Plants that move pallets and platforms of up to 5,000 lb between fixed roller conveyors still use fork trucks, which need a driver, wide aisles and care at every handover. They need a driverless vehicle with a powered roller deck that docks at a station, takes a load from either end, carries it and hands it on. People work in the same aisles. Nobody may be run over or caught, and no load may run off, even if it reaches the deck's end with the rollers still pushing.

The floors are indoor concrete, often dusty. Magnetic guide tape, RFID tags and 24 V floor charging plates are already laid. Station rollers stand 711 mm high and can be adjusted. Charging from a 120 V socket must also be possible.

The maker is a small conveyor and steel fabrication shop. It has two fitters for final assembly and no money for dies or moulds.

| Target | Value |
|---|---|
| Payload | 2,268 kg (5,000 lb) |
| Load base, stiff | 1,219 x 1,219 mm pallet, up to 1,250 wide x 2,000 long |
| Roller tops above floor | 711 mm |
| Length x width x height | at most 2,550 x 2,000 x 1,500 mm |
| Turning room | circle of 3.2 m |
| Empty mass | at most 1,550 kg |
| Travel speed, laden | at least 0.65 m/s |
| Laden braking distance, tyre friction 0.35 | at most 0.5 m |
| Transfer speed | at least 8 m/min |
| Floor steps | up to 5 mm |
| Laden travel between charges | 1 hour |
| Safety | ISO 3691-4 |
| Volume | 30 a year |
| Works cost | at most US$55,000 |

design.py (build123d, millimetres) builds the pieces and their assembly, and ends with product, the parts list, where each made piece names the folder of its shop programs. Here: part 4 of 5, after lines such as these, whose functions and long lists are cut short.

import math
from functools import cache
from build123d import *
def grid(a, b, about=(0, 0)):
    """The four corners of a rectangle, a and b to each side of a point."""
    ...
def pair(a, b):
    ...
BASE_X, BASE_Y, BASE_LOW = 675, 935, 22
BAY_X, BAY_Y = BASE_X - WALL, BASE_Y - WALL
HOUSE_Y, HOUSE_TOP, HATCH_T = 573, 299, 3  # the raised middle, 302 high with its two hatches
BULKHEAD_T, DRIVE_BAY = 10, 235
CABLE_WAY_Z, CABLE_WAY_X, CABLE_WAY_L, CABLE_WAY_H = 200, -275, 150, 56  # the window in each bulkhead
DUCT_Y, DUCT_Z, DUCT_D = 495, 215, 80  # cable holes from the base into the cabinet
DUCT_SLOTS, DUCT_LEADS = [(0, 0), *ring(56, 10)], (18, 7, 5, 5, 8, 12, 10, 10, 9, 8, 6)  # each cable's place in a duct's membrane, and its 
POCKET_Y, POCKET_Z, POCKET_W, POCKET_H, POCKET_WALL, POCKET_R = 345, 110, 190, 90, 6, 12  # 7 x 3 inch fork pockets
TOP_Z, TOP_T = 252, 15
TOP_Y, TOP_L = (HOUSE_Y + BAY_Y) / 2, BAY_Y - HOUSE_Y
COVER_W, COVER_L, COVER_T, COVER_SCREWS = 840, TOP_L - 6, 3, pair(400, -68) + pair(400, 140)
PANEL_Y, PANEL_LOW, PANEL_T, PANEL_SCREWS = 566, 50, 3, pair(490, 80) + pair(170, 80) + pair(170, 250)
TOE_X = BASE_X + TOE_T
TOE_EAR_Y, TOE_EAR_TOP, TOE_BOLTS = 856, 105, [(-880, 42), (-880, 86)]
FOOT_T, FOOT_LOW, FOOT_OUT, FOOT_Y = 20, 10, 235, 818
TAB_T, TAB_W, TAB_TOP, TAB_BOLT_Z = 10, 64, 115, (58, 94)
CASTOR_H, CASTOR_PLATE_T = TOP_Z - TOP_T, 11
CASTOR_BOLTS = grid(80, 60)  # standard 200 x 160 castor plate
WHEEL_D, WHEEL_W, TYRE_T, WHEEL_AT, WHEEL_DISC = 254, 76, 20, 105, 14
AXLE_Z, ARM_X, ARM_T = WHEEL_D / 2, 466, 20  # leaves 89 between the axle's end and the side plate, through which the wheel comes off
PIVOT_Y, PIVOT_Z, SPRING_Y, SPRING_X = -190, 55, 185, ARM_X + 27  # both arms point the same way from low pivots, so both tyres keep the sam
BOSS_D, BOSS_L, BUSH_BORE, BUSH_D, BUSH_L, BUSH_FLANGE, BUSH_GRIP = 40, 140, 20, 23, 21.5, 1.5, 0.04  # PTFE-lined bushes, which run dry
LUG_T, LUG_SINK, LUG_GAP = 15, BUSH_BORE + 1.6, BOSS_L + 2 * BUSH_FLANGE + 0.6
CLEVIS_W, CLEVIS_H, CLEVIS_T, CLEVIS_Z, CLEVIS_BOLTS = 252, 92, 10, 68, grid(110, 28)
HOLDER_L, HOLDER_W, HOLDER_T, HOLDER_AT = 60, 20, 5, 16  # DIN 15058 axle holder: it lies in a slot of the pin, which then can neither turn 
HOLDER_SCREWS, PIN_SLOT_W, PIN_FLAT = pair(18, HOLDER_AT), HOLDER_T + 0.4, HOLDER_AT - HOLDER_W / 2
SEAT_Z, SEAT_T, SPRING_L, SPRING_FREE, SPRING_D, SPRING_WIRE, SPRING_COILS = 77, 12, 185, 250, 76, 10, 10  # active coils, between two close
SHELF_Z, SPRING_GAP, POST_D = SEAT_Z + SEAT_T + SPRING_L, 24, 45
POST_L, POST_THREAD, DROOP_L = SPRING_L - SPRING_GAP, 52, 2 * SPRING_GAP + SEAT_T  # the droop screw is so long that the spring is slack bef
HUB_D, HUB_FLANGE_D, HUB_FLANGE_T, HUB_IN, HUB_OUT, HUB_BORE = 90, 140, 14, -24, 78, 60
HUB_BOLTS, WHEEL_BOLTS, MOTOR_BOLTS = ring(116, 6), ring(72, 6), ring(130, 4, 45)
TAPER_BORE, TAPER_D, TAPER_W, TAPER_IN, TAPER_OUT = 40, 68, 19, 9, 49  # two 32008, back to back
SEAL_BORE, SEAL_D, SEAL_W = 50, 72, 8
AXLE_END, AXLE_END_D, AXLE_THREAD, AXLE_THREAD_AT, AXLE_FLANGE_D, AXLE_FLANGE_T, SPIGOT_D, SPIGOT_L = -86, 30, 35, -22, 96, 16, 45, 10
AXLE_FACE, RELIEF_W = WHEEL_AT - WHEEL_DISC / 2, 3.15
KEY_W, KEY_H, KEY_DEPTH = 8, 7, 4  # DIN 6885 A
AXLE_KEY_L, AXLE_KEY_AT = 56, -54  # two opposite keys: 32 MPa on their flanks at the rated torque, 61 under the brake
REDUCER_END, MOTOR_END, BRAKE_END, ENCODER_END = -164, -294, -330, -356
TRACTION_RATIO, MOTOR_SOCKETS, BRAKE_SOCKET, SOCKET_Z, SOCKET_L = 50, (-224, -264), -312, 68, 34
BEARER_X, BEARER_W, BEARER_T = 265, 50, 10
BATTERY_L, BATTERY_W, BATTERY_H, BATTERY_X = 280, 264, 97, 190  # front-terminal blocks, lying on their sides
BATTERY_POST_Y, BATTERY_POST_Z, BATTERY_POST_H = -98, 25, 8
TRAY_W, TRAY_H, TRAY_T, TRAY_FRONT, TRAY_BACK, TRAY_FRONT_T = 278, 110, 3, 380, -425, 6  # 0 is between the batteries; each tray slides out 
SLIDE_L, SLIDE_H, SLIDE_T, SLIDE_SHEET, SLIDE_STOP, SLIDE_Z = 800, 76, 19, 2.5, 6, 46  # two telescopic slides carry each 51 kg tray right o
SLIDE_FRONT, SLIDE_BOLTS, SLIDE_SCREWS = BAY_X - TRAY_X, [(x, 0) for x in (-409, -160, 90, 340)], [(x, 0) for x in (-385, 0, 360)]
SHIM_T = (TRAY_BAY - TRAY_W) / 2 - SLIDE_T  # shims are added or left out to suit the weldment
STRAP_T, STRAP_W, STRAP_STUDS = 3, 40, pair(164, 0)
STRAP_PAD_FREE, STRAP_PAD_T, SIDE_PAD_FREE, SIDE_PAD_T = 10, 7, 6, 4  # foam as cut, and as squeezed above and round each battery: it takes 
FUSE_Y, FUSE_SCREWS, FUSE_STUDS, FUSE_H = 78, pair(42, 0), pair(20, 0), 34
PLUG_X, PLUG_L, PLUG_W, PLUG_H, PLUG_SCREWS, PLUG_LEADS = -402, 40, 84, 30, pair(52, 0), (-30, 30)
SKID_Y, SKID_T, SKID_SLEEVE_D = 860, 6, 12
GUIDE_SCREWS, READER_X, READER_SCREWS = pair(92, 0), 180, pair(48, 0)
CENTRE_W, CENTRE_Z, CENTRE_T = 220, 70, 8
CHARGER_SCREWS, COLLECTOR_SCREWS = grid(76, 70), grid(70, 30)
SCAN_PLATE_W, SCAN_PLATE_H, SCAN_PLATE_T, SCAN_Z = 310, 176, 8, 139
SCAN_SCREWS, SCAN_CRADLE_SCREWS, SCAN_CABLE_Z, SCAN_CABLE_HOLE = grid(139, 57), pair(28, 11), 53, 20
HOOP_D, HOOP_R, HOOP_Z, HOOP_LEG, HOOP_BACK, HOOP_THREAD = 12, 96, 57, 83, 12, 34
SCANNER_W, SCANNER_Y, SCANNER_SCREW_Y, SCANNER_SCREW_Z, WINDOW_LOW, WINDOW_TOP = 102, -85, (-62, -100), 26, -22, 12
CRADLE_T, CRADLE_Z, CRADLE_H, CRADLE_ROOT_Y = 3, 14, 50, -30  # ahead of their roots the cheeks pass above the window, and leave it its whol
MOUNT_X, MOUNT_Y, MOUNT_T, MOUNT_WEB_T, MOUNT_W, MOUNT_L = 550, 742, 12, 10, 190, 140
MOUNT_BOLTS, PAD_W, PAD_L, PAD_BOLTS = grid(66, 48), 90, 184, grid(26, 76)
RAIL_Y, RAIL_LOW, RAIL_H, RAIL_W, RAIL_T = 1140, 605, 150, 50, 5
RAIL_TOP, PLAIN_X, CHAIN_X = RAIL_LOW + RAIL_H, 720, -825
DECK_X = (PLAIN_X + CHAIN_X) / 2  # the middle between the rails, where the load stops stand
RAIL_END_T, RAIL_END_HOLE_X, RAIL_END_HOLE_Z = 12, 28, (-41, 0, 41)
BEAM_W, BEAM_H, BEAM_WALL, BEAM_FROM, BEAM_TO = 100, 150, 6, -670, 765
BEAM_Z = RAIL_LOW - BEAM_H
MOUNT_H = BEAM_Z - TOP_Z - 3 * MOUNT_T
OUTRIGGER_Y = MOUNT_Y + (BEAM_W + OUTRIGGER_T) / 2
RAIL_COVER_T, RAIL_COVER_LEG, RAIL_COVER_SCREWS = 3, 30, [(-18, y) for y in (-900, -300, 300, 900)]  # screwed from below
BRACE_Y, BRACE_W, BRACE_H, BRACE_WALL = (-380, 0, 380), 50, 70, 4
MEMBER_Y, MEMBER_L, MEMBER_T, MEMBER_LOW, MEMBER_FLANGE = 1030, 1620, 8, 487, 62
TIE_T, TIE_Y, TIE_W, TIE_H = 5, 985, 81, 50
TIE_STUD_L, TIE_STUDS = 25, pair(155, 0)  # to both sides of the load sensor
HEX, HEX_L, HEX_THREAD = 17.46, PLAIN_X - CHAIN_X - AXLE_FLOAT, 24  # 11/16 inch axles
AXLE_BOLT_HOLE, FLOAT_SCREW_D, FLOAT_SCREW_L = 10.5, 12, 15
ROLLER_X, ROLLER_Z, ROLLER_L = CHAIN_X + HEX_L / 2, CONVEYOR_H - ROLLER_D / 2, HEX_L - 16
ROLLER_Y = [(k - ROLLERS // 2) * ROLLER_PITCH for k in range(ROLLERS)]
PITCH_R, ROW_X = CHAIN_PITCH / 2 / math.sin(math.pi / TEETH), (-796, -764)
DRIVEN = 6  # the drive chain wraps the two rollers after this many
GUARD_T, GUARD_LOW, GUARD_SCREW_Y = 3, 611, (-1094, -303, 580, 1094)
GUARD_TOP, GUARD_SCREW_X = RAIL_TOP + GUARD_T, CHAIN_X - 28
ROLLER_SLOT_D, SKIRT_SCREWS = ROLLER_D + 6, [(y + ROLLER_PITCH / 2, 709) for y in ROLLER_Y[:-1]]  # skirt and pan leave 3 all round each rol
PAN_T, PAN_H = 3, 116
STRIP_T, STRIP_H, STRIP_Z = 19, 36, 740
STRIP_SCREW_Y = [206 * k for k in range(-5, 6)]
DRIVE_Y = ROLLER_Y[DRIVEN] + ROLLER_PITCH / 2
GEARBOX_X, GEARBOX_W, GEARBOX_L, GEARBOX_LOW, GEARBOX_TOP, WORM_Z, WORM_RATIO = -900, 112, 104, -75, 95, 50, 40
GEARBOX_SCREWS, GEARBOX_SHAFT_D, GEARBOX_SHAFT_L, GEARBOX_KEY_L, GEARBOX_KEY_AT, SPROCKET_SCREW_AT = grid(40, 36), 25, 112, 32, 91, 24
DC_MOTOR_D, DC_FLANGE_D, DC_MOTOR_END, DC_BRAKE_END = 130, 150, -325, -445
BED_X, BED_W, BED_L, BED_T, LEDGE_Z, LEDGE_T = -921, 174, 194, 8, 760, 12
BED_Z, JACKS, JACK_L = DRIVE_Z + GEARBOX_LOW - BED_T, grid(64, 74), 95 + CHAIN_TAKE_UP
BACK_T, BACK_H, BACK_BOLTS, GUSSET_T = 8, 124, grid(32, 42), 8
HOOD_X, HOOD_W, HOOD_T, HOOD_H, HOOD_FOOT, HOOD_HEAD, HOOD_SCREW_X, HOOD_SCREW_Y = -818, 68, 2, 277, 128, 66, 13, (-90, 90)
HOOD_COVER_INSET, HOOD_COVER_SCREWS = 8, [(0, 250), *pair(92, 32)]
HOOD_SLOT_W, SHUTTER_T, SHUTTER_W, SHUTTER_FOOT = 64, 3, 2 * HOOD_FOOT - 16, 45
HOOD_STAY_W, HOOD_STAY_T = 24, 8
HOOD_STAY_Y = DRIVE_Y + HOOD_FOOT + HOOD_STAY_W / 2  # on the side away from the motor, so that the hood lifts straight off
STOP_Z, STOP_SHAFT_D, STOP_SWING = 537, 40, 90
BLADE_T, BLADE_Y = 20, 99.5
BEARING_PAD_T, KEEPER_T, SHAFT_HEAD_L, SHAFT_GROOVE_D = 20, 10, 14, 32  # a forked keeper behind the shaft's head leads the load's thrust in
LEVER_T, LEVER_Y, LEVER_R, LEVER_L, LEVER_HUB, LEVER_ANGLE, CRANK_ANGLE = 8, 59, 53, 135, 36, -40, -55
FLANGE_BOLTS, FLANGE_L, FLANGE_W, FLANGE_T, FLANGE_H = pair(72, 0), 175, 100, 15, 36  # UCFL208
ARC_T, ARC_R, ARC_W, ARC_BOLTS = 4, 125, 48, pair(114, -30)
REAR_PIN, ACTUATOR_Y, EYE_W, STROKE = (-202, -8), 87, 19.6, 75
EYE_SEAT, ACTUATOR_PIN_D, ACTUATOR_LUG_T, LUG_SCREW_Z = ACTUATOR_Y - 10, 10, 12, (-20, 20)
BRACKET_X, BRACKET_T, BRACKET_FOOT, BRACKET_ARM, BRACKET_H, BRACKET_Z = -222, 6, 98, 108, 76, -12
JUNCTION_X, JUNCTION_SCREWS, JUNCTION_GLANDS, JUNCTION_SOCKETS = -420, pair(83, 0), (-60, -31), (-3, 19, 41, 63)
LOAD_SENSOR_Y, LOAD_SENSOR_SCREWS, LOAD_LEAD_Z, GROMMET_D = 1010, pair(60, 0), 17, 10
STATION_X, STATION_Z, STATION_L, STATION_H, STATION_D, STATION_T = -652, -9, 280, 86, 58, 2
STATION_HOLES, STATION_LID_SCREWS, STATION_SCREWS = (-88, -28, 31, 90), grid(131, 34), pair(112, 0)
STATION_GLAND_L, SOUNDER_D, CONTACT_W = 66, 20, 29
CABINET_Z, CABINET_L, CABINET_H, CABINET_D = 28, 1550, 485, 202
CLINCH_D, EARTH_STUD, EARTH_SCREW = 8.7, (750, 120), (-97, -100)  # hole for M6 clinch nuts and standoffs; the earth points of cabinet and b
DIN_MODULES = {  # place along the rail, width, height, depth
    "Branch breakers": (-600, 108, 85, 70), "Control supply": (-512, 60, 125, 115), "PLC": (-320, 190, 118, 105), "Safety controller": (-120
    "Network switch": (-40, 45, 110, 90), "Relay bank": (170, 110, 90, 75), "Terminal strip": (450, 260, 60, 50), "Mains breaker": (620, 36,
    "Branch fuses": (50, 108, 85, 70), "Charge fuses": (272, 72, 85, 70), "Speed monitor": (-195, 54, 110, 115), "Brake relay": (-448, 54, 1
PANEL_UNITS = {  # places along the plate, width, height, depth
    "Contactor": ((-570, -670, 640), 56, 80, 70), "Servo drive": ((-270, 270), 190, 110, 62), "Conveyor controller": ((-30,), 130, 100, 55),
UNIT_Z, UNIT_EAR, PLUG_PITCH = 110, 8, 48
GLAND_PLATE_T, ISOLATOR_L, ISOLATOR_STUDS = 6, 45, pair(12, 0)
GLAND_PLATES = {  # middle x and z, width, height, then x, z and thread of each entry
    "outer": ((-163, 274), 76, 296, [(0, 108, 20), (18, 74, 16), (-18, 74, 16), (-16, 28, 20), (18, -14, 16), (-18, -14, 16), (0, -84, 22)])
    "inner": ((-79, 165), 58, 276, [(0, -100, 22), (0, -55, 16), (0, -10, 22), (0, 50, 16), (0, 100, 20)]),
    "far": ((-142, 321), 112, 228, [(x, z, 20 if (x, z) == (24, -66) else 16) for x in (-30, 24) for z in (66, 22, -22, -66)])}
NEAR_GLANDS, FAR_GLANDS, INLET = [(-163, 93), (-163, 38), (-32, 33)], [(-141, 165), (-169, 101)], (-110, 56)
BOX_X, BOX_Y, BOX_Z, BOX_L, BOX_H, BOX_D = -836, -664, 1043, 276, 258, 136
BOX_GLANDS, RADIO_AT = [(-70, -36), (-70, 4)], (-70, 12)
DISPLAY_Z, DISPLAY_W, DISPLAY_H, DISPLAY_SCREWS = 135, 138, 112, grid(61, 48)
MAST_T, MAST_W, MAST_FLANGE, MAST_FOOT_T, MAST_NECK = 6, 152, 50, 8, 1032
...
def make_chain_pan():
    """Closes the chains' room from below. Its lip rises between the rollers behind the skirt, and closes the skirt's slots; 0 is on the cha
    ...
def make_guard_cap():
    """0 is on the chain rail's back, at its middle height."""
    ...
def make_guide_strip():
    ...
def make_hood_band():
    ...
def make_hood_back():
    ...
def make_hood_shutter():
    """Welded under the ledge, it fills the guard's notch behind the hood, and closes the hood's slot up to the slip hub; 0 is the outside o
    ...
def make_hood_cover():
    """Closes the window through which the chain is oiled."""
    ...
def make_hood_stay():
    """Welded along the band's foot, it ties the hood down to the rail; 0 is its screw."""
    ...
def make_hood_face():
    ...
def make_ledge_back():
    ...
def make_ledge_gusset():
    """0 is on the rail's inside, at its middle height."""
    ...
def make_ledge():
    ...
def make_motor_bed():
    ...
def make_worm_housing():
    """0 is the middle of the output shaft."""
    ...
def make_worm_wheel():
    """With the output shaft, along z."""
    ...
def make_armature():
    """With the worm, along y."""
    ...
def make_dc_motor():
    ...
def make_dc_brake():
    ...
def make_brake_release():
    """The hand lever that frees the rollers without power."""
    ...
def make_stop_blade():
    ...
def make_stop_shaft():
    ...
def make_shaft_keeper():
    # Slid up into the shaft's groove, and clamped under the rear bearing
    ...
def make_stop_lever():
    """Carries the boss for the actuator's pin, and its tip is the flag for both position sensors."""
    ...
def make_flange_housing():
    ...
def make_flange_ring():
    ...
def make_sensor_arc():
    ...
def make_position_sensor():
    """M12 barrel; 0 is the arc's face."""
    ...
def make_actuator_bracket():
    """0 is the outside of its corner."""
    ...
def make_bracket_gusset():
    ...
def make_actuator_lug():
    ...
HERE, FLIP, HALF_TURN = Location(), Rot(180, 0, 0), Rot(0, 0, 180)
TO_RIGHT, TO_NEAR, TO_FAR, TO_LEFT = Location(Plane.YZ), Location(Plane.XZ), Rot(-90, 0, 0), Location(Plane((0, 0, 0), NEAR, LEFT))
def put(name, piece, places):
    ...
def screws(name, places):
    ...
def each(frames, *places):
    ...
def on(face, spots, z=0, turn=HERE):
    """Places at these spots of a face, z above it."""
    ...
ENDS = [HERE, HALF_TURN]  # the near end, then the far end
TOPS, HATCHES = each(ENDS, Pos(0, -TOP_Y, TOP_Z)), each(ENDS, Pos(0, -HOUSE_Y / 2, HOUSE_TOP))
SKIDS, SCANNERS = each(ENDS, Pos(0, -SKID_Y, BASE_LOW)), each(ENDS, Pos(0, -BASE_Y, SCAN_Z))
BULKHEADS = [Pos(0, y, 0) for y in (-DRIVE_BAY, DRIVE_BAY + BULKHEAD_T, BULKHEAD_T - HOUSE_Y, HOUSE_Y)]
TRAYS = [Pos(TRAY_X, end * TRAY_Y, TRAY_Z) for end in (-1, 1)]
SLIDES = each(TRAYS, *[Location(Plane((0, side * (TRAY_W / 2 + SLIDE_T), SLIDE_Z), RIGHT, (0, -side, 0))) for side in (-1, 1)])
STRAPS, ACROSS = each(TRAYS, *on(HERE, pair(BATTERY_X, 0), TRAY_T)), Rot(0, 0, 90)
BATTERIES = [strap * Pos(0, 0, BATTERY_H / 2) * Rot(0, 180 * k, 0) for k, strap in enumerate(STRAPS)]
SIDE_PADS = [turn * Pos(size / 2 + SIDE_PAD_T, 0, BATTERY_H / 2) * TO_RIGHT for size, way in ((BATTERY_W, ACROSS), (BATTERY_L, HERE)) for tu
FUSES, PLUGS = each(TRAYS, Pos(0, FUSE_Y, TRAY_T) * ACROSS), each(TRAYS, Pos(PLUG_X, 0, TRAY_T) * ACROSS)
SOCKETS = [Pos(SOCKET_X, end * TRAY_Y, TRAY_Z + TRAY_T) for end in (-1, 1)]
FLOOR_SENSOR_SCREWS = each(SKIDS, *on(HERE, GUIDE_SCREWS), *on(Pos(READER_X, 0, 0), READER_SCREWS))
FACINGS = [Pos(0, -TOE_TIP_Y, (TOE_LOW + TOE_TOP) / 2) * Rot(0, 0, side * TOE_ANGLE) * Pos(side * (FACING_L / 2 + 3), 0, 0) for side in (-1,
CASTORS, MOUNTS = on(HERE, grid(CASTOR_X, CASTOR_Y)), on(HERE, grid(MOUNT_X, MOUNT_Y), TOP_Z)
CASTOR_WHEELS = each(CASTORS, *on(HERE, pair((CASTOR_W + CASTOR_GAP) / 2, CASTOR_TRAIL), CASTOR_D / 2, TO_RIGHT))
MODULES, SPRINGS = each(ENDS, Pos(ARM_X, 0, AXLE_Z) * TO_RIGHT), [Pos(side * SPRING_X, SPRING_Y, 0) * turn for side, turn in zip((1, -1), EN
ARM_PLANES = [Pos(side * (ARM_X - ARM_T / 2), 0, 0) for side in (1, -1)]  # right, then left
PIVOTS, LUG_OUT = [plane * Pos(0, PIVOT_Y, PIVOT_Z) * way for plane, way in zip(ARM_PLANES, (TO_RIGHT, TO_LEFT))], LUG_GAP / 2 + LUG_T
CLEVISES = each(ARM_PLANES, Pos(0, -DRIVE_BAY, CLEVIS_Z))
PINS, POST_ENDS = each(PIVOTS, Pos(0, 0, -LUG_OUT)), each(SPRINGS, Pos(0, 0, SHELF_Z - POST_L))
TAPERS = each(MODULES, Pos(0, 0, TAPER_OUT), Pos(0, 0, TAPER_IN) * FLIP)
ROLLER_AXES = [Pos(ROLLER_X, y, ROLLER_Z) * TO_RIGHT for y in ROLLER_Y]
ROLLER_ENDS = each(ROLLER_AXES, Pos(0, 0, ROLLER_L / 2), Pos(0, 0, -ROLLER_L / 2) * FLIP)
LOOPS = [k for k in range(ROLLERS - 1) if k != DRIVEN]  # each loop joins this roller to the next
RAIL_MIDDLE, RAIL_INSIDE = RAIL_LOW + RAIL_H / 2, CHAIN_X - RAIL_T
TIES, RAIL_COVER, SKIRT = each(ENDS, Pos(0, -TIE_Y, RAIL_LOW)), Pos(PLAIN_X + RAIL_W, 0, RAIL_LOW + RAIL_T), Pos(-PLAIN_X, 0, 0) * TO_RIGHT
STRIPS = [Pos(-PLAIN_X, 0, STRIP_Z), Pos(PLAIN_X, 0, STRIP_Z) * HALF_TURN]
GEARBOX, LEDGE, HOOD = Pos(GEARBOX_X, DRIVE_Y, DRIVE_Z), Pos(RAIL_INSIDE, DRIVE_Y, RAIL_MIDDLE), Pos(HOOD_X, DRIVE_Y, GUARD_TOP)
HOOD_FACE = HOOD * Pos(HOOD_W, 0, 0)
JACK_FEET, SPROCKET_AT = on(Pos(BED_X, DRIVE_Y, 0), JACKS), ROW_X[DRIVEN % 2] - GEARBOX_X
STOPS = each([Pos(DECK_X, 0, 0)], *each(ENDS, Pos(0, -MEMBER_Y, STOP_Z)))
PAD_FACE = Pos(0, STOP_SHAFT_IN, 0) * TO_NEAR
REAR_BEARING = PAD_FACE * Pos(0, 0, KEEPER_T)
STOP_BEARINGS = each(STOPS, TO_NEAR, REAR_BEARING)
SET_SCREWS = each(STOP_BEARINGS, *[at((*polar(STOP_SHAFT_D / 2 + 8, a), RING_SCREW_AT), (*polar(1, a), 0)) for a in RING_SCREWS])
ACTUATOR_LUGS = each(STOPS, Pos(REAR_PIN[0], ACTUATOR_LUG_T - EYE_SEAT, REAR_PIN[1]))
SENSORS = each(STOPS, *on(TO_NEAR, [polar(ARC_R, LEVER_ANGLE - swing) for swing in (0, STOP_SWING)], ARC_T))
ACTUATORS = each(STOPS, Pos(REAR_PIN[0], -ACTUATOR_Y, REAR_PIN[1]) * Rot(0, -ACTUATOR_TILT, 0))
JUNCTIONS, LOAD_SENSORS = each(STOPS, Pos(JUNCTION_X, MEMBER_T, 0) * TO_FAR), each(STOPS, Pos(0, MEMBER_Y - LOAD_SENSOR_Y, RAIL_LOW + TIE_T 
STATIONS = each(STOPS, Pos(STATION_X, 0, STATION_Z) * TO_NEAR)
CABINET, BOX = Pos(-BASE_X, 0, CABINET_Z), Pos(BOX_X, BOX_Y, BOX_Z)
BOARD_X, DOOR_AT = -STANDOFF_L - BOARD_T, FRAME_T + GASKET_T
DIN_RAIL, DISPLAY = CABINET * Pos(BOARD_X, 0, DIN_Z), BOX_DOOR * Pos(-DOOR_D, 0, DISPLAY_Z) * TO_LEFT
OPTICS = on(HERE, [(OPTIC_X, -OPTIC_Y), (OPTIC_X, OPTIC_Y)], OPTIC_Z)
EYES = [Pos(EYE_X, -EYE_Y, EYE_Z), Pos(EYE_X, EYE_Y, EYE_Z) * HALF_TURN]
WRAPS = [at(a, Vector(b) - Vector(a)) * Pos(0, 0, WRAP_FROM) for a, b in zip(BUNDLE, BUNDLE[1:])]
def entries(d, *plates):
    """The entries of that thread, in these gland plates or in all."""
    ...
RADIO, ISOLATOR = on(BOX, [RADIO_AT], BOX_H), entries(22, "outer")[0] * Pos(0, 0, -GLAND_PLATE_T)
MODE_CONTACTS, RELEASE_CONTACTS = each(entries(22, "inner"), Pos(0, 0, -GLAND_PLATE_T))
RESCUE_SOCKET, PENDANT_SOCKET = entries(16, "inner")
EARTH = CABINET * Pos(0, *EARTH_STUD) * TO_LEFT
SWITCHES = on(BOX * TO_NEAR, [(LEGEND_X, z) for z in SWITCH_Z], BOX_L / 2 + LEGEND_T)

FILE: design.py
SHEATHS = {"black": "black rubber", "grey": "#a2a4a6 plastic", "red": "#c02020 plastic", "orange": "#e07818 plastic", "blue": "#2850b0 plastic", "earth": "#78b028 plastic"}


def cable(d, colour, *corners):
    """Runs straight between corners and bends round each. A corner is on the frame unless it begins with a body's name."""
    bodies = [c[0] if len(c) == 4 else "frame" for c in corners]
    spots = [Vector(c[-3:]) for c in corners]
    ways = [(b - a).normalized() for a, b in zip(spots, spots[1:])]
    through = [(bodies[0], spots[0], ways[0])]
    for body, spot, before, after in zip(bodies[1:], spots[1:], ways, ways[1:]):
        reach = 3.4 * d * math.tan(math.radians(before.get_angle(after) / 2))
        through += [(body, spot - before * reach, before), (body, spot + after * reach, after)] if reach > 0.1 else [(body, spot, after)]
    through.append((bodies[-1], spots[-1], ways[-1]))
    return {"d": d, "finish": SHEATHS[colour], "through": [[body, [round(c, 1) for c in spot], [round(c, 3) for c in way]] for body, spot, way in through]}


# ================================================================ Cable ways; inside the base and the cabinet

def spot(frame, x, y, z):
    return tuple((frame * Pos(x, y, z)).position)


def terminal(name, along):
    """A terminal in the lower row of a rail module, or on a panel unit (named with its number), whose signal plugs are at 0 and one pitch to each side."""
    if name in DIN_MODULES:
        y, _, height, depth = DIN_MODULES[name]
        return spot(DIN_RAIL, 18 - depth, y + along, 7 - height / 2)
    name, number = name.rsplit("-", 1)
    places, _, height, depth = PANEL_UNITS[name]
    return spot(CABINET, BOARD_X - depth - 8, places[int(number) - 1] + along, UNIT_Z + (height / 2 - 16) * (1 if along % PLUG_PITCH else -1))


LANE_X, LANE_Y = -BASE_X - CABINET_D + 25, CABINET_L / 2 - 70  # cables in the cabinet run behind its door


def to(name, along=0):
    _, y, z = end = terminal(name, along)
    return [(LANE_X, y, z), end]


def to_isolator(number):
    """Its first stud takes the batteries and all that charges them, its second feeds the vehicle."""
    return [spot(ISOLATOR, *ISOLATOR_STUDS[number], -ISOLATOR_L - reach) for reach in (90, 14)]


def through_duct(x, end, slot):
    """From that x in the base, through its place in the duct, to the cabinet's lane."""
    y, z = DUCT_SLOTS[slot]
    return [(across, end * DUCT_Y + y, DUCT_Z + z) for across in (x, LANE_X)]


def through_window(end, across, up, slot):
    """From the drive bay through a place in the bulkhead's window, over the fork pocket and through the duct."""
    x, z = CABLE_WAY_X + across, CABLE_WAY_Z + up
    return [(x, end * 170, z), (x, end * 300, z), *through_duct(x, end, slot)]


def from_wall(end, x, z):
    """From outside an end wall through its gland, to the cabinet's lane."""
    return [(x, end * (CABINET_L / 2 + 85), z), (x, end * LANE_Y, z)]


def to_lane(inside):
    """A cable that enters near the back plate first comes forward, clear of the units on it."""
    return [(LANE_X, *inside[1:])] if inside[0] > LANE_X + 80 else []


def entry(which, number):
    (x, z), _, _, ways_in = GLAND_PLATES[which]
    return (x + ways_in[number][0] - BASE_X, z + ways_in[number][1] + CABINET_Z)


def wall_gland(end, number):
    x, z = (FAR_GLANDS if end > 0 else NEAR_GLANDS)[number]
    return (x - BASE_X, z + CABINET_Z)


def base_cables(k, end):
    """Battery string, traction motor with its drive, scanner and floor sensors of one end."""
    arm, drive = ("right arm", "left arm")[k], f"Servo drive-{k + 1}"
    post, low, high = BATTERY_X - BATTERY_L / 2 - BATTERY_POST_H, TRAY_T + BATTERY_H / 2 - BATTERY_POST_Z, TRAY_T + BATTERY_H / 2 + BATTERY_POST_Z
    (fuse_in, fuse_out), stud_z, over, plug_z = [FUSE_Y + a for a, _ in FUSE_STUDS], TRAY_T + FUSE_H, TRAY_T + BATTERY_H + 6, TRAY_T + PLUG_H
    minus, plus = PLUG_LEADS

    def in_tray(colour, *corners):
        return cable(10, colour, *[spot(TRAYS[k], *corner) for corner in corners])

    def from_socket(y, slot):
        return [spot(SOCKETS[k], x, y, PLUG_H / 2) for x in (-PLUG_L / 2, -200)] + through_duct(-520, end, slot)

    def from_motor(d, colour, socket, reach, window, slot, *goal):
        """Leaves its socket along the vehicle, with slack for the arm's travel."""
        start, corner = [spot(MODULES[k], -y, SOCKET_Z, socket) for y in (SOCKET_L, reach)]
        (x, _, z), *way = through_window(end, *window, slot)
        bight = [(x, corner[1], z)] if abs(x - corner[0]) > 60 else []
        return cable(d, colour, (arm, *start), (arm, *corner), *bight, *way, *to(*goal))

    def from_end_bay(x, slot):
        return [(x, end * 660, CABLE_WAY_Z - 24), *through_duct(x, end, slot)]

    return [
        in_tray("red", (-post, BATTERY_POST_Y, low), (post, BATTERY_POST_Y, low)),
        in_tray("red", (-post, BATTERY_POST_Y, high), (0, BATTERY_POST_Y, high), (0, fuse_in, high), (0, fuse_in, stud_z)),
        in_tray("red", (0, fuse_out, stud_z), (0, fuse_out, over), (PLUG_X, plus, over), (PLUG_X, plus, plug_z)),
        in_tray("black", (post, BATTERY_POST_Y, high), (18, BATTERY_POST_Y, high), (-16, -70, over), (PLUG_X, minus, over), (PLUG_X, minus, plug_z)),
        cable(10, "red", *from_socket(plus, 6), *to_isolator(0)),
        cable(10, "black", *from_socket(minus, 7), *to("Terminal strip", 110 + 9 * end)),
        from_motor(18, "orange", MOTOR_SOCKETS[0], 126, (10, 0), 0, drive, end * 65), from_motor(6, "black", BRAKE_SOCKET, 92, (46, 14), 10, "Brake relay", end * 18),
        from_motor(8, "grey", MOTOR_SOCKETS[1], 106, (34, -12), 4, "Speed monitor", end * 18), link(8, "grey", ("Speed monitor", end * 9), (drive, end * 39)),
        link(5, "blue", ("Safety controller", end * 18), (drive, -PLUG_PITCH)), link(5, "blue", ("Control supply", -18), (drive, PLUG_PITCH)),
        cable(7, "black", (0, end * (BASE_Y + 17), SCAN_Z + SCAN_CABLE_Z), (0, end * 860, SCAN_Z + SCAN_CABLE_Z), *from_end_bay(-270, 1), *to("Safety controller", end * 9)),
        cable(5, "black", (0, end * SKID_Y, BASE_LOW + 37), (0, end * SKID_Y, 170), *from_end_bay(-255, 2), *to("PLC", end * 9)),
        cable(5, "black", (-end * READER_X, end * SKID_Y, BASE_LOW + 40), (-end * READER_X, end * SKID_Y, 170), *from_end_bay(-240, 3), *to("PLC", end * 27))]


def deck_cables(k, end):
    """Load stop, load sensor, button station and docking sensors of one end."""
    stop, body = STOPS[k], ("near actuator", "far actuator")[k]

    def into_block(number, depth):
        """Its entries 0 and 1 are glands; the others are sockets, which need a straight length for the plug."""
        return [spot(stop, JUNCTION_X + (JUNCTION_GLANDS + JUNCTION_SOCKETS)[number], y, 0) for y in (depth, MEMBER_T + (40 if number < 2 else 32))]

    def trunk(colour, number, x, z, name, along):
        """From the junction block down past the base's corner, in a hanging loop to its gland."""
        (block_x, y, _), plug = into_block(number, TRUNK_IN - TRUNK_PITCH * number)
        below = STOP_Z - 50
        across = [(TRUNK_X, y, STOP_Z)] if end < 0 else [(block_x - 160, y, below), (TRUNK_X, y, below)]
        outside, inside = from_wall(end, x, z)
        tied = [(TRUNK_X, y, height) for height in CABLE_TIE_Z if end < 0]
        loop = [*tied, (TRUNK_X, y, z + 160), ((TRUNK_X + x) / 2, y - end * 6, z + 6 - 20 * number)]
        return cable(TRUNK_D, colour, plug, (block_x, y, STOP_Z), *across, *loop, outside, inside, *to_lane(inside), *to(name, along))

    flanks = [(x - w / 2, x + w / 2) for x, w in zip(STATION_HOLES, (SOUNDER_D, CONTACT_W, CONTACT_W, CONTACT_W))]
    station = [spot(STATIONS[k], x, 0, STATION_D / 2) for x in (flanks[-k][k], end * (STATION_L / 2 + STATION_GLAND_L + 62))]
    under = [] if end < 0 else [spot(stop, STATION_X + STATION_L / 2 + 150, y, -105) for y in (-29, 70)] + [(-700, MEMBER_Y - 70, STOP_Z - 105)]
    optic, eye = (entry("far", 0), entry("far", 1)) if end > 0 else (entry("outer", 2), entry("outer", 1))
    return [
        cable(6, "black", (body, *spot(ACTUATORS[k], 28, 0, -60)), (body, *spot(ACTUATORS[k], 28, 0, -100)), spot(stop, -190, 135, -100), *into_block(2, 135)),
        *[cable(5, "black", spot(SENSORS[2 * k + n], 0, 0, -20), spot(SENSORS[2 * k + n], 0, 0, -109 - 10 * n), *([spot(stop, -60, 105, -110)] if n == 0 else []), *into_block(5 - n, 105 + 10 * n)) for n in (0, 1)],
        cable(5, "black", spot(LOAD_SENSORS[k], 0, 12, LOAD_LEAD_Z), spot(LOAD_SENSORS[k], 0, 105, LOAD_LEAD_Z), *into_block(3, 125)),
        trunk("grey", 0, *wall_gland(end, 1), "PLC", end * 45),
        trunk(*(("grey", 1, *wall_gland(end, 2)) if end < 0 else ("black", 1, *wall_gland(end, 0))), "Relay bank", end * 9),
        cable(13, "grey", *station, *under, *from_wall(end, *(entry("far", 7) if end > 0 else entry("outer", 3))), *to("Safety controller", end * 27)),
        *[cable(4, "blue", spot(STATIONS[k], a, 0, 28), spot(STATIONS[k], b, 0, 28)) for (_, a), (b, _) in zip(flanks, flanks[1:])],
        cable(5, "black", spot(OPTICS[k], OPTIC_T + 28, 0, 36), spot(OPTICS[k], OPTIC_T + 28, 0, -70), (-890, end * 850, 480), (optic[0], end * 850, optic[1]), (optic[0], end * 792, optic[1])),
        cable(5, "black", spot(EYES[k], 0, 40, EYE_AXIS), spot(EYES[k], 0, 100, EYE_AXIS), (-895, end * 960, 590), (eye[0], end * 870, eye[1]), (eye[0], end * 792, eye[1]))]


def link(d, colour, start, end):
    return cable(d, colour, *to(*start)[::-1], *to(*end))


def other_cables():
    """Conveyor motor, operator box, charging and the wiring between the cabinet's units."""
    first, second = [spot(BOX, *gland, 0)[:2] for gland in BOX_GLANDS]
    socket, inlet = spot(GEARBOX, 0, DC_BRAKE_END + 45, WORM_Z - DC_MOTOR_D / 2 - 18), spot(CABINET, INLET[0], CABINET_L / 2, INLET[1])
    motor_entry, charger_z, (earth_x, earth_y, earth_z) = entry("inner", 4), CENTRE_Z + CENTRE_T + 37, spot(EARTH, 0, 0, 16)

    def bundled(gland, aside):
        """Down from the operator box, beside the bundle's middle."""
        wrapped = [point for corner, wrap in zip(BUNDLE, WRAPS) for point in (corner, spot(wrap, 0, 0, WRAP_PITCH * WRAP_TURNS / 2))]
        return [(*gland, BOX_Z - 55), *[(x + aside, y, z) for x, y, z in wrapped + BUNDLE[-1:]]]

    def from_fitting(place, depth, *goal, aside=0):
        """From the back of a socket or a contact block in a gland plate."""
        start, corner = [spot(place, aside, 0, -z) for z in (depth, depth + 47)]
        return cable(5, "blue", start, corner, *to_lane(corner), *to(*goal))

    return [
        cable(12, "black", socket, (*socket[:2], 780), (-886, -620, 570), (-886, -825, 540), (-800, -875, 390), *from_wall(-1, *motor_entry), (LANE_X, -LANE_Y, motor_entry[1]), *to("Conveyor controller-1", -39)),
        cable(12, "black", spot(SWITCHES[3], 0, 0, -45.5), (*first, BOX_Z + 46), *bundled(first, 5), *from_wall(-1, *entry("outer", 0)), *to("Terminal strip", -117)),
        cable(10, "black", spot(DISPLAY, 0, -20, -36), (*second, BOX_Z + DISPLAY_Z - 20), *bundled(second, -6), (-890, -845, 330), *from_wall(-1, *wall_gland(-1, 0)), *to("Network switch", -9)),
        cable(5, "black", spot(RADIO[0], 0, 0, -10), (*spot(RADIO[0], 0, 0, 0)[:2], BOX_Z + DISPLAY_Z + 20), spot(DISPLAY, -RADIO_AT[1], 20, -36)),
        *[cable(4, "blue", spot(a, 0, -17, -32), spot(b, 0, 17, -32)) for a, b in zip(SWITCHES, SWITCHES[1:])],
        *[from_fitting(place, 8, "PLC", math.copysign(63 + 18 * (k % 2), place.position.Y)) for k, place in enumerate([*entries(16, "outer", "far"), PENDANT_SOCKET])],
        from_fitting(MODE_CONTACTS, 42, "PLC", -81), from_fitting(RESCUE_SOCKET, 8, "Brake relay", -9),
        from_fitting(RELEASE_CONTACTS, 42, "Brake relay", 0, aside=8), from_fitting(RELEASE_CONTACTS, 42, "Safety controller", -36, aside=-8),
        link(6, "red", ("Branch breakers", 27), ("Brake relay", -9)), link(6, "black", ("Brake relay", 9), ("Terminal strip", -81)),
        cable(5, "blue", *[(inlet[0], y, inlet[2] + 11) for y in (inlet[1], LANE_Y + 15)], (LANE_X, LANE_Y, inlet[2] + 65), *to("Safety controller", 36)),
        cable(9, "black", inlet, (inlet[0], LANE_Y, inlet[2]), (LANE_X, LANE_Y - 10, inlet[2] + 40), *to("Mains breaker", 9)),
        cable(9, "black", (-40, 115, charger_z), (-40, 170, charger_z), (-150, 170, CABLE_WAY_Z + 14), *through_window(1, -30, 14, 8), *to("Mains breaker", -9)),
        cable(4, "earth", inlet, (inlet[0], earth_y - 5, inlet[2]), (earth_x - 45, earth_y, earth_z), (earth_x, earth_y, earth_z)),
        cable(9, "earth", (*EARTH_SCREW, CENTRE_Z + CENTRE_T + 6), (*EARTH_SCREW, 165), (-160, -170, CABLE_WAY_Z + 14), *through_window(-1, -30, 14, 8),
              (LANE_X, LANE_Y - 40, earth_z + 60), (earth_x - 70, earth_y, earth_z), (earth_x, earth_y, earth_z)),
        *[cable(8, colour, (20, end * 115, charger_z), (20, end * 170, charger_z), (-110, end * 170, CABLE_WAY_Z - 14), *through_window(end, -12, -14, 9), *to(*goal))
          for colour, end, goal in (("red", 1, ("Charge fuses", 9)), ("black", -1, ("Terminal strip", 63)))],
        *[cable(12, colour, (-60, end * 60, 44), (-150, end * 60, 44), (-150, end * 120, 110), (-230, end * 150, CABLE_WAY_Z - 10), *through_window(end, -45, -10, 5), *to(*goal))
          for colour, end, goal in (("red", 1, ("Contactor-3", 13)), ("black", -1, ("Terminal strip", 81)))],
        link(10, "red", ("Contactor-3", -13), ("Charge fuses", 27)), cable(10, "red", *to("Charge fuses", -27)[::-1], *to_isolator(0)),
        cable(12, "red", *to_isolator(1)[::-1], *to("Contactor-1", 13)), link(12, "red", ("Contactor-1", -13), ("Contactor-2", 13)), link(12, "red", ("Contactor-2", -13), ("Branch fuses", -45)),
        *[link(6, "red", ("Contactor-2", along), ("Precharge unit-1", along)) for along in (-13, 13)],
        *[link(10, colour, source, (unit, along)) for unit, fuse in (("Servo drive-1", -27), ("Servo drive-2", -9), ("Conveyor controller-1", 9))
          for colour, source, along in (("red", ("Branch fuses", fuse), -13), ("black", ("Terminal strip", 45), 13))],
        link(6, "red", ("Branch fuses", 45), ("Relay bank", -45)), link(6, "black", ("Relay bank", 45), ("Terminal strip", -45)),
        link(12, "red", ("Contactor-1", 13), ("Branch breakers", 9)), link(6, "red", ("Branch breakers", 45), ("Control supply", 0)), link(6, "black", ("Control supply", 18), ("Terminal strip", -99)),
        *[link(6, "blue", source, ("Terminal strip", along)) for source, along in ((("Network switch", 9), -63), (("Safety controller", 0), -27), (("PLC", 0), -9))],
        *[link(5, "blue", source, (unit, 0)) for source, units in ((("Safety controller", -36), ("Contactor-1", "Contactor-2", "Precharge unit-1", "Speed monitor", "Brake relay")), (("PLC", 81), ("Contactor-3", "Conveyor controller-1", "Relay bank")),
                                                                   (("Network switch", -9), ("PLC", "Safety controller", "Servo drive-1", "Servo drive-2"))) for unit in units]]


if __name__ == "__main__":
    assembly = Compound(children=[
        *put("Cabinet side", make_cabinet_side(), [Pos(-BASE_X, 0, 0)]),  # Cabinet side
        *put("Plain side", make_plain_side(), [Pos(BAY_X, 0, 0)]),  # Plain side
        *put("End plate", make_end_plate(), each(ENDS, Pos(0, -BAY_Y, 0))),  # End plate
        *put("Bulkhead", make_bulkhead(), BULKHEADS[:2]),  # Bulkhead
        *put("Outer bulkhead", make_outer_bulkhead(), BULKHEADS[2:]),  # Outer bulkhead
        *put("Window trim", make_window_trim(), each(BULKHEADS, *on(TO_NEAR, [(CABLE_WAY_X, CABLE_WAY_Z)]))),  # Window trim
        *put("Fork pocket", make_fork_pocket(), each(ENDS, Pos(0, -POCKET_Y, POCKET_Z))),  # Fork pocket
        *put("Top plate", make_top_plate(), each(TOPS, Pos(0, 0, -TOP_T))),  # Top plate
        *put("Bearer", make_bearer(), each(ENDS, *on(HERE, pair(BEARER_X, -TOP_Y), BASE_LOW))),  # Bearer
        *put("Centre plate", make_centre_plate(), [Pos(0, 0, CENTRE_Z)]),  # Centre plate
        *put("Socket plate", make_socket_plate(), SOCKETS),  # Socket plate
        *put("Clevis back", make_clevis_back(), CLEVISES),  # Clevis back
        *put("Pivot lug", make_pivot_lug(), each(ARM_PLANES, *[Pos(x, PIVOT_Y, PIVOT_Z) * TO_RIGHT for x in (-LUG_OUT, LUG_GAP / 2)])),  # Pivot lug
        *screws("Clevis bolt", each(CLEVISES, *on(TO_FAR, CLEVIS_BOLTS, CLEVIS_T))),  # Clevis bolt

        *put("Spring shelf", make_spring_shelf(), [Pos(side * SPRING_X, SPRING_Y, SHELF_Z) for side in (1, -1)]),  # Spring shelf
        *put("Spring post", make_spring_post(), POST_ENDS),  # Spring post
        *put("Bay cover", make_bay_cover(), TOPS),  # Bay cover
        *put("Mat", make_mat(), each(TOPS, Pos(0, 0, COVER_T))),  # Mat
        *screws("Cover screw", each(TOPS, *on(HERE, COVER_SCREWS, COVER_T))),  # Cover screw
        *put("Hatch", make_hatch(), HATCHES),  # Hatch
        *screws("Hatch screw", each(HATCHES, *on(HERE, HATCH_SCREWS, HATCH_T))),  # Hatch screw
        *put("Side panel", make_side_panel(), [Pos(BASE_X, 0, 0)]),  # Side panel
        *screws("Panel screw", on(TO_RIGHT, SIDE_PANEL_SCREWS, BASE_X + PANEL_T)),  # Panel screw
        *put("Toe guard", make_toe_guard(), each(ENDS, Pos(0, -BASE_Y, 0))),  # Toe guard
        *put("Toe facing", make_toe_facing(), each(ENDS, *FACINGS)),  # Toe facing
        *screws("Toe guard bolt", each(ENDS, *on(TO_RIGHT, TOE_BOLTS, TOE_X), *on(TO_RIGHT, TOE_BOLTS, -TOE_X, FLIP))),  # Toe guard bolt
        *put("Foot tab", make_foot_tab(), [Pos(-BASE_X, end * FOOT_Y, 0) for end in (-1, 1)]),  # Foot tab
        *put("Foot guard", make_foot_guard(), [Pos(-BASE_X - TAB_T, end * FOOT_Y, FOOT_LOW + FOOT_T / 2) * turn for end, turn in ((-1, HERE), (1, FLIP))]),  # Foot guard
        *screws("Foot guard bolt", on(TO_LEFT, [spot for z in TAB_BOLT_Z for spot in pair(FOOT_Y, z)], BASE_X + TAB_T)),  # Foot guard bolt

        *put("Castor plate", make_castor_plate(), CASTORS),  # Castor plate
        *put("Castor fork", make_castor_fork(), CASTORS),  # Castor fork
        *put("Castor wheel", make_castor_wheel(), CASTOR_WHEELS),  # Castor wheel
        *screws("Castor bolt", each(CASTORS, *on(HERE, CASTOR_BOLTS, CASTOR_H - CASTOR_PLATE_T, FLIP))),  # Castor bolt

        *put("Swing arm", make_swing_arm(), each(ARM_PLANES, Pos(ARM_T / 2, 0, AXLE_Z) * TO_RIGHT)),  # Swing arm
        *put("Pivot boss", make_pivot_boss(), PIVOTS),  # Pivot boss
        *put("Pivot bush", make_pivot_bush(), each(each(PIVOTS, HERE, FLIP), Pos(0, 0, BOSS_L / 2))),  # Pivot bush
        *put("Pivot pin", make_pivot_pin(), PINS),  # Pivot pin
        *put("Axle holder", make_axle_holder(), PINS),  # Axle holder
        *screws("Holder screw", each(PINS, *on(HERE, HOLDER_SCREWS, -HOLDER_T, FLIP))),  # Holder screw
        *put("Spring seat", make_spring_seat(), each(SPRINGS, Pos(0, 0, SEAT_Z))),  # Spring seat
        *put("Drive spring", make_drive_spring(), each(SPRINGS, Pos(0, 0, SEAT_Z + SEAT_T))),  # Drive spring
        *put("Droop sleeve", make_sleeve(16, 12.5, DROOP_L), each(POST_ENDS, FLIP)),  # Droop sleeve
        *put("Droop washer", make_sleeve(24, 13, WASHER_T[12]), each(POST_ENDS, FLIP * Pos(0, 0, DROOP_L))),  # Droop washer
        *screws("Droop screw", each(POST_ENDS, FLIP * Pos(0, 0, DROOP_L + WASHER_T[12]))),  # Droop screw
        *put("Hub housing", make_hub_housing(), MODULES),  # Hub housing
        *screws("Hub screw", each(MODULES, *on(HERE, HUB_BOLTS, HUB_FLANGE_T))),  # Hub screw
        *put("Taper cup", make_taper_cup(), TAPERS),  # Taper cup
        *put("Taper cone", make_taper_cone(), TAPERS),  # Taper cone
        *put("Hub seal", make_hub_seal(), each(MODULES, Pos(0, 0, HUB_OUT - SEAL_W))),  # Hub seal
        *put("Wheel axle", make_wheel_axle(), MODULES),  # Wheel axle
        *put("Axle nut", make_axle_nut(), each(MODULES, Pos(0, 0, TAPER_IN - TAPER_W))),  # Axle nut
        *put("Axle key", make_key(AXLE_KEY_L), each(each(MODULES, HERE, HALF_TURN), Pos(0, AXLE_END_D / 2 - KEY_DEPTH, AXLE_KEY_AT))),  # Axle key
        *put("Wheel centre", make_wheel_centre(), each(MODULES, Pos(0, 0, WHEEL_AT))),  # Wheel centre
        *put("Tyre", make_tyre(), each(MODULES, Pos(0, 0, WHEEL_AT))),  # Tyre
        *screws("Wheel screw", each(MODULES, *on(HERE, WHEEL_BOLTS, AXLE_FACE + WHEEL_DISC))),  # Wheel screw
        *put("Reducer housing", make_reducer_housing(), MODULES),  # Reducer housing
        *put("Reducer carrier", make_reducer_carrier(), MODULES),  # Reducer carrier
        *put("Reducer sun", make_reducer_sun(), MODULES),  # Reducer sun
        *put("Traction housing", make_traction_housing(), MODULES),  # Traction housing
        *put("Traction stator", make_traction_stator(), MODULES),  # Traction stator
        *put("Traction rotor", make_traction_rotor(), MODULES),  # Traction rotor
        *put("Traction brake", make_traction_brake(), MODULES),  # Traction brake
        *put("Brake disc", make_brake_disc(), MODULES),  # Brake disc
        *put("Traction encoder", make_traction_encoder(), MODULES),  # Traction encoder
        *screws("Motor screw", each(MODULES, *on(HERE, MOTOR_BOLTS, REDUCER_END - 12, FLIP))),  # Motor screw

        *put("Slide shim", make_slide_shim(), SLIDES),  # Slide shim
        *put("Fixed rail", make_fixed_rail(), SLIDES),  # Fixed rail
        *put("Middle rail", make_middle_rail(), SLIDES),  # Middle rail
        *put("Drawer rail", make_drawer_rail(), SLIDES),  # Drawer rail
        *screws("Slide bolt", each(SLIDES, *on(HERE, SLIDE_BOLTS, -SHIM_T - BULKHEAD_T, FLIP))),  # Slide bolt
        *screws("Slide screw", each(SLIDES, *on(HERE, SLIDE_SCREWS, SLIDE_T + TRAY_T))),  # Slide screw
        *put("Battery tray", make_battery_tray(), TRAYS),  # Battery tray
        *put("Tray front", make_tray_front(), each(TRAYS, Pos(TRAY_FRONT, 0, 0))),  # Tray front
        *put("Tray stud", make_stud(), each(TRAYS, *on(HERE, TRAY_STUDS))),  # Tray stud
        *put("Battery", make_battery(), BATTERIES),  # Battery
        *put("Battery strap", make_battery_strap(), STRAPS),  # Battery strap
        *put("Strap pad", make_strap_pad(), each(STRAPS, Pos(0, 0, BATTERY_H + STRAP_PAD_T))),  # Strap pad
        *put("Side pad", make_side_pad(), each(STRAPS, *SIDE_PADS)),  # Side pad
        *put("Fuse block", make_fuse_block(), FUSES),  # Fuse block
        *put("Battery plug", make_battery_plug(), PLUGS),  # Battery plug
        *screws("Tray nut", each(TRAYS, *on(HERE, TRAY_STUDS, TRAY_T + STRAP_T))),  # Tray nut
        *put("Battery socket", make_battery_socket(), each(SOCKETS, ACROSS)),  # Battery socket
        *screws("Socket screw", each(SOCKETS, *on(ACROSS, PLUG_SCREWS, 3))),  # Socket screw
        *put("Charger", make_charger(), [Pos(0, 0, CENTRE_Z + CENTRE_T)]),  # Charger
        *screws("Charger screw", on(HERE, CHARGER_SCREWS, CENTRE_Z + CENTRE_T + 5)),  # Charger screw
        *screws("Earth screw", on(HERE, [EARTH_SCREW], CENTRE_Z + CENTRE_T)),  # Earth screw
        *put("Collector", make_collector(), [Pos(0, 0, CENTRE_Z) * FLIP]),  # Collector
        *put("Collector shoe", make_collector_shoe(), on(HERE, pair(35, 0), CENTRE_Z - 40, FLIP)),  # Collector shoe
        *screws("Collector screw", on(HERE, COLLECTOR_SCREWS, CENTRE_Z - 10, FLIP)),  # Collector screw
        *put("Sensor skid", make_sensor_skid(), SKIDS),  # Sensor skid
        *put("Skid sleeve", make_sleeve(SKID_SLEEVE_D, 8.2, SKID_T), each(SKIDS, *on(HERE, pair(BEARER_X, 0), -SKID_T))),  # Skid sleeve
        *put("Skid washer", make_sleeve(16, 8.4, WASHER_T[8]), each(SKIDS, *on(HERE, pair(BEARER_X, 0), -SKID_T, FLIP))),  # Skid washer
        *screws("Skid screw", each(SKIDS, *on(HERE, pair(BEARER_X, 0), -SKID_T - WASHER_T[8], FLIP))),  # Skid screw
        *put("Guide sensor", make_guide_sensor(), SKIDS),  # Guide sensor
        *put("Tag reader", make_tag_reader(), each(SKIDS, Pos(READER_X, 0, 0))),  # Tag reader
        *screws("Floor sensor screw", each(FLOOR_SENSOR_SCREWS, Pos(0, 0, -SKID_T) * FLIP)),  # Floor sensor screw
        *screws("Floor sensor nut", each(FLOOR_SENSOR_SCREWS, Pos(0, 0, 6))),  # Floor sensor nut

        *put("Scanner plate", make_scanner_plate(), SCANNERS),  # Scanner plate
        *screws("Scanner plate screw", each(SCANNERS, *on(TO_NEAR, SCAN_SCREWS, SCAN_PLATE_T))),  # Scanner plate screw
        *put("Scanner grommet", make_grommet(SCAN_CABLE_HOLE, SCAN_PLATE_T), each(SCANNERS, Pos(0, -SCAN_PLATE_T, SCAN_CABLE_Z) * TO_FAR)),  # Scanner grommet
        *put("Hoop", make_hoop(), each(SCANNERS, Pos(0, 0, -HOOP_Z), Pos(0, 0, HOOP_Z))),  # Hoop
        *screws("Hoop nut", each(SCANNERS, *on(TO_NEAR, grid(HOOP_R, HOOP_Z), SCAN_PLATE_T))),  # Hoop nut
        *screws("Hoop back nut", each(SCANNERS, *on(TO_FAR, grid(HOOP_R, HOOP_Z)))),  # Hoop back nut
        *put("Scanner cradle", make_scanner_cradle(), SCANNERS),  # Scanner cradle
        *screws("Cradle screw", each(SCANNERS, *on(TO_NEAR, SCAN_CRADLE_SCREWS, SCAN_PLATE_T + CRADLE_T))),  # Cradle screw
        *put("Scanner", make_scanner(), SCANNERS),  # Scanner
        *put("Scanner visor", make_scanner_visor(), SCANNERS),  # Scanner visor
        *screws("Scanner screw", each(SCANNERS, *[at((side * (SCANNER_W / 2 + CRADLE_T), y, SCANNER_SCREW_Z), (side, 0, 0)) for side in (-1, 1) for y in SCANNER_SCREW_Y])),  # Scanner screw

        *put("Mount foot", make_mount_foot(), MOUNTS),  # Mount foot
        *put("Mount web", make_mount_web(), each(MOUNTS, Pos(0, 0, MOUNT_T))),  # Mount web
        *put("Mount rib", make_mount_rib(), each(MOUNTS, *each(ENDS, Pos(0, 0, MOUNT_T)))),  # Mount rib
        *put("Mount head", make_mount_head(), each(MOUNTS, Pos(0, 0, MOUNT_T + MOUNT_H))),  # Mount head
        *screws("Mount bolt", each(MOUNTS, *on(HERE, MOUNT_BOLTS, MOUNT_T))),  # Mount bolt
        *put("Beam pad", make_beam_pad(), each(MOUNTS, Pos(0, 0, 2 * MOUNT_T + MOUNT_H))),  # Beam pad
        *screws("Pad bolt", each(MOUNTS, *on(HERE, PAD_BOLTS, BEAM_Z - TOP_Z))),  # Pad bolt
        *put("Deck beam", make_deck_beam(), [Pos(BEAM_X, end * MOUNT_Y, BEAM_Z + BEAM_H / 2) for end in (-1, 1)]),  # Deck beam
        *put("Outrigger", make_outrigger(), [Pos(BEAM_FROM, end * OUTRIGGER_Y, RAIL_LOW) for end in (-1, 1)]),  # Outrigger
        *put("Deck brace", make_deck_brace(), [Pos(DECK_X, y, RAIL_LOW - BRACE_H / 2) for y in BRACE_Y]),  # Deck brace
        *put("End member", make_end_member(), STOPS),  # End member
        *put("Tie angle", make_tie_angle(), TIES),  # Tie angle
        *put("Tie stud", make_stud(TIE_STUD_L), each(LOAD_SENSORS, *on(HERE, TIE_STUDS, -TIE_T))),  # Tie stud
        *put("Plain rail", make_plain_rail(), [Pos(PLAIN_X, 0, RAIL_LOW)]),  # Plain rail
        *put("Chain rail", make_chain_rail(), [Pos(CHAIN_X, 0, RAIL_LOW)]),  # Chain rail
        *put("Chain pan", make_chain_pan(), [Pos(CHAIN_X, 0, RAIL_LOW)]),  # Chain pan
        *put("Pan nut", make_clinch_nut(), on(SKIRT, SKIRT_SCREWS, -GUARD_T - PAN_T, FLIP)),  # Pan nut
        *put("Rail end", make_rail_end(), [Pos(x, end * (RAIL_Y - RAIL_END_T / 2), RAIL_MIDDLE) * turn for x, turn in zip((PLAIN_X, CHAIN_X), ENDS) for end in (-1, 1)]),  # Rail end
        *put("Rail rib", make_rail_rib(), [Pos(CHAIN_X, y, RAIL_MIDDLE) * HALF_TURN for y in (-OUTRIGGER_Y, BOX_Y - MAST_W / 2, OUTRIGGER_Y)]),  # Rail rib
        *put("Bearing pad", make_bearing_pad(), each(STOPS, PAD_FACE * Pos(0, 0, -BEARING_PAD_T))),  # Bearing pad

        *put("Roller tube", make_roller_tube(), ROLLER_AXES),  # Roller tube
        *put("Roller sprocket", make_roller_sprocket(), each(ROLLER_AXES, *[Pos(0, 0, x - ROLLER_X) for x in ROW_X])),  # Roller sprocket
        *put("Roller bearing", make_roller_bearing(), ROLLER_ENDS),  # Roller bearing
        *put("Roller bearing hub", make_roller_bearing_hub(), ROLLER_ENDS),  # Roller bearing hub
        *put("Roller axle", make_roller_axle(), ROLLER_AXES),  # Roller axle
        *screws("Axle bolt", each(ROLLER_AXES, Pos(0, 0, -HEX_L / 2 - RAIL_T) * FLIP)),  # Axle bolt
        *put("Float screw", make_shoulder_screw(FLOAT_SCREW_D, FLOAT_SCREW_L), each(ROLLER_AXES, Pos(0, 0, HEX_L / 2))),  # Float screw
        *put("Rail cover", make_rail_cover(), [RAIL_COVER]),  # Rail cover
        *put("Rail cover nut", make_clinch_nut(), on(RAIL_COVER, RAIL_COVER_SCREWS, RAIL_COVER_T)),  # Rail cover nut
        *screws("Rail cover screw", on(RAIL_COVER, RAIL_COVER_SCREWS, -RAIL_T, FLIP)),  # Rail cover screw
        *put("Roller chain", make_roller_chain(), [Pos(ROW_X[k % 2], ROLLER_Y[k], ROLLER_Z) * TO_RIGHT for k in LOOPS]),  # Roller chain
        *put("Drive chain", make_drive_chain(), [Pos(ROW_X[DRIVEN % 2], ROLLER_Y[DRIVEN], ROLLER_Z) * TO_RIGHT]),  # Drive chain
        *put("Chain guard", make_chain_guard(), [Pos(-PLAIN_X, 0, GUARD_TOP)]),  # Chain guard
        *screws("Guard screw", on(HERE, [(GUARD_SCREW_X, y) for y in GUARD_SCREW_Y], GUARD_TOP)),  # Guard screw
        *screws("Skirt screw", on(SKIRT, SKIRT_SCREWS)),  # Skirt screw
        *put("Guard cap", make_guard_cap(), [Pos(CHAIN_X, end * (RAIL_Y + GUARD_T / 2), RAIL_MIDDLE) for end in (-1, 1)]),  # Guard cap
        *screws("Guard cap bolt", [at((CHAIN_X - RAIL_END_HOLE_X, end * (RAIL_Y + GUARD_T), RAIL_MIDDLE + z), (0, end, 0)) for end in (-1, 1) for z in RAIL_END_HOLE_Z[::2]]),  # Guard cap bolt
        *put("Guide strip", make_guide_strip(), STRIPS),  # Guide strip
        *screws("Strip bolt", on(STRIPS[0] * TO_RIGHT, [(y, 0) for y in STRIP_SCREW_Y], STRIP_T)),  # Strip bolt
        *screws("Strip nut", on(STRIPS[0] * TO_RIGHT, [(y, 0) for y in STRIP_SCREW_Y], -GUARD_T, FLIP)),  # Strip nut
        *screws("Strip screw", on(STRIPS[1] * TO_RIGHT, [(y, 0) for y in STRIP_SCREW_Y], STRIP_T)),  # Strip screw

        *put("Ledge back", make_ledge_back(), [LEDGE]),  # Ledge back
        *put("Ledge gusset", make_ledge_gusset(), [LEDGE * Pos(0, side * (BED_L + GUSSET_T) / 2, 0) for side in (-1, 1)]),  # Ledge gusset
        *put("Ledge", make_ledge(), [Pos(BED_X, DRIVE_Y, LEDGE_Z)]),  # Ledge
        *screws("Ledge bolt", on(LEDGE * TO_LEFT, BACK_BOLTS, BACK_T)),  # Ledge bolt
        *screws("Ledge nut", on(LEDGE * TO_RIGHT, BACK_BOLTS, RAIL_T)),  # Ledge nut
        *screws("Jack screw", each(JACK_FEET, Pos(0, 0, LEDGE_Z + JACK_L))),  # Jack screw
        *screws("Jack lock nut", each(JACK_FEET, Pos(0, 0, LEDGE_Z + LEDGE_T))),  # Jack lock nut
        *screws("Jack nut", each(JACK_FEET, Pos(0, 0, BED_Z - NUT_H[12]))),  # Jack nut
        *screws("Bed nut", each(JACK_FEET, Pos(0, 0, BED_Z + BED_T))),  # Bed nut
        *put("Motor bed", make_motor_bed(), [Pos(BED_X, DRIVE_Y, BED_Z)]),  # Motor bed
        *screws("Gearbox screw", on(GEARBOX, GEARBOX_SCREWS, GEARBOX_LOW - BED_T, FLIP)),  # Gearbox screw
        *put("Worm housing", make_worm_housing(), [GEARBOX]),  # Worm housing
        *put("Worm wheel", make_worm_wheel(), [GEARBOX * TO_RIGHT]),  # Worm wheel
        *put("Armature", make_armature(), [GEARBOX * Pos(0, 0, WORM_Z)]),  # Armature
        *put("Conveyor motor", make_dc_motor(), [GEARBOX * Pos(0, 0, WORM_Z)]),  # Conveyor motor
        *put("Conveyor brake", make_dc_brake(), [GEARBOX * Pos(0, 0, WORM_Z)]),  # Conveyor brake
        *put("Brake release", make_brake_release(), [GEARBOX * Pos(0, 0, WORM_Z)]),  # Brake release
        *put("Sprocket key", make_key(GEARBOX_KEY_L), [GEARBOX * TO_RIGHT * Pos(0, GEARBOX_SHAFT_D / 2 - KEY_DEPTH, GEARBOX_KEY_AT)]),  # Sprocket key
        *put("Motor sprocket", make_motor_sprocket(), [GEARBOX * TO_RIGHT * Pos(0, 0, SPROCKET_AT)]),  # Motor sprocket
        *put("Slip hub", make_slip_hub(), [GEARBOX * TO_RIGHT * Pos(0, 0, SPROCKET_AT)]),  # Slip hub
        *screws("Sprocket set screw", [GEARBOX * Pos(SPROCKET_AT - SPROCKET_SCREW_AT, 0, GEARBOX_SHAFT_D / 2 - KEY_DEPTH + KEY_H + 12)]),  # Sprocket set screw
        *put("Hood back", make_hood_back(), [HOOD]),  # Hood back
        *put("Hood band", make_hood_band(), [HOOD]),  # Hood band
        *put("Hood face", make_hood_face(), [HOOD_FACE]),  # Hood face
        *put("Hood cover", make_hood_cover(), [HOOD_FACE]),  # Hood cover
        *put("Hood cover nut", make_clinch_nut(), on(HOOD_FACE * TO_RIGHT, HOOD_COVER_SCREWS, -HOOD_T, FLIP)),  # Hood cover nut
        *screws("Hood cover screw", on(HOOD_FACE * TO_RIGHT, HOOD_COVER_SCREWS, HOOD_T)),  # Hood cover screw
        *put("Hood shutter", make_hood_shutter(), [Pos(HOOD_X - 2, DRIVE_Y, LEDGE_Z - SHUTTER_T)]),  # Hood shutter
        *put("Hood stay", make_hood_stay(), [Pos(GUARD_SCREW_X, HOOD_STAY_Y, GUARD_TOP)]),  # Hood stay
        *screws("Stay screw", [Pos(GUARD_SCREW_X, HOOD_STAY_Y, GUARD_TOP + HOOD_STAY_T)]),  # Stay screw
        *screws("Hood screw", on(HOOD, [(HOOD_W + HOOD_SCREW_X, y) for y in HOOD_SCREW_Y], HOOD_T)),  # Hood screw
        *put("Hood nut", make_clinch_nut(), on(HOOD, [(HOOD_W + HOOD_SCREW_X, y) for y in HOOD_SCREW_Y], -GUARD_T, FLIP)),  # Hood nut

        *put("Stop shaft", make_stop_shaft(), each(STOPS, PAD_FACE * Pos(0, 0, -SHAFT_HEAD_L))),  # Stop shaft
        *put("Shaft keeper", make_shaft_keeper(), each(STOPS, PAD_FACE)),  # Shaft keeper
        *put("Stop lever", make_stop_lever(), each(STOPS, Pos(0, -LEVER_Y, 0) * Rot(0, -LEVER_ANGLE, 0))),  # Stop lever
        *put("Stop blade", make_stop_blade(), each(STOPS, Pos(0, -BLADE_Y, 0))),  # Stop blade
        *put("Flange housing", make_flange_housing(), STOP_BEARINGS),  # Flange housing
        *put("Flange ring", make_flange_ring(), STOP_BEARINGS),  # Flange ring
        *screws("Bearing bolt", each(STOPS, *on(TO_NEAR, FLANGE_BOLTS, FLANGE_T))),  # Bearing bolt
        *screws("Bearing nut", each(STOPS, *on(TO_FAR, FLANGE_BOLTS, MEMBER_T))),  # Bearing nut
        *screws("Rear bearing bolt", each(STOPS, *on(REAR_BEARING, FLANGE_BOLTS, FLANGE_T))),  # Rear bearing bolt
        *screws("Bearing set screw", SET_SCREWS),  # Bearing set screw
        *put("Sensor arc", make_sensor_arc(), STOPS),  # Sensor arc

        *screws("Arc bolt", each(STOPS, *on(TO_NEAR, ARC_BOLTS, ARC_T))),  # Arc bolt
        *put("Position sensor", make_position_sensor(), SENSORS),  # Position sensor
        *put("Sensor nut", make_panel_nut(12, 17, 4), each(SENSORS, HERE, Pos(0, 0, -ARC_T) * FLIP)),  # Sensor nut
        *put("Actuator bracket", make_actuator_bracket(), each(STOPS, Pos(BRACKET_X, 0, BRACKET_Z))),  # Actuator bracket
        *put("Bracket gusset", make_bracket_gusset(), each(STOPS, Pos(BRACKET_X - BRACKET_T, -BRACKET_T, BRACKET_Z))),  # Bracket gusset
        *put("Actuator lug", make_actuator_lug(), ACTUATOR_LUGS),  # Actuator lug
        *screws("Lug screw", each(ACTUATOR_LUGS, *on(TO_LEFT, [(ACTUATOR_LUG_T / 2, z) for z in LUG_SCREW_Z], REAR_PIN[0] - BRACKET_X + BRACKET_T))),  # Lug screw
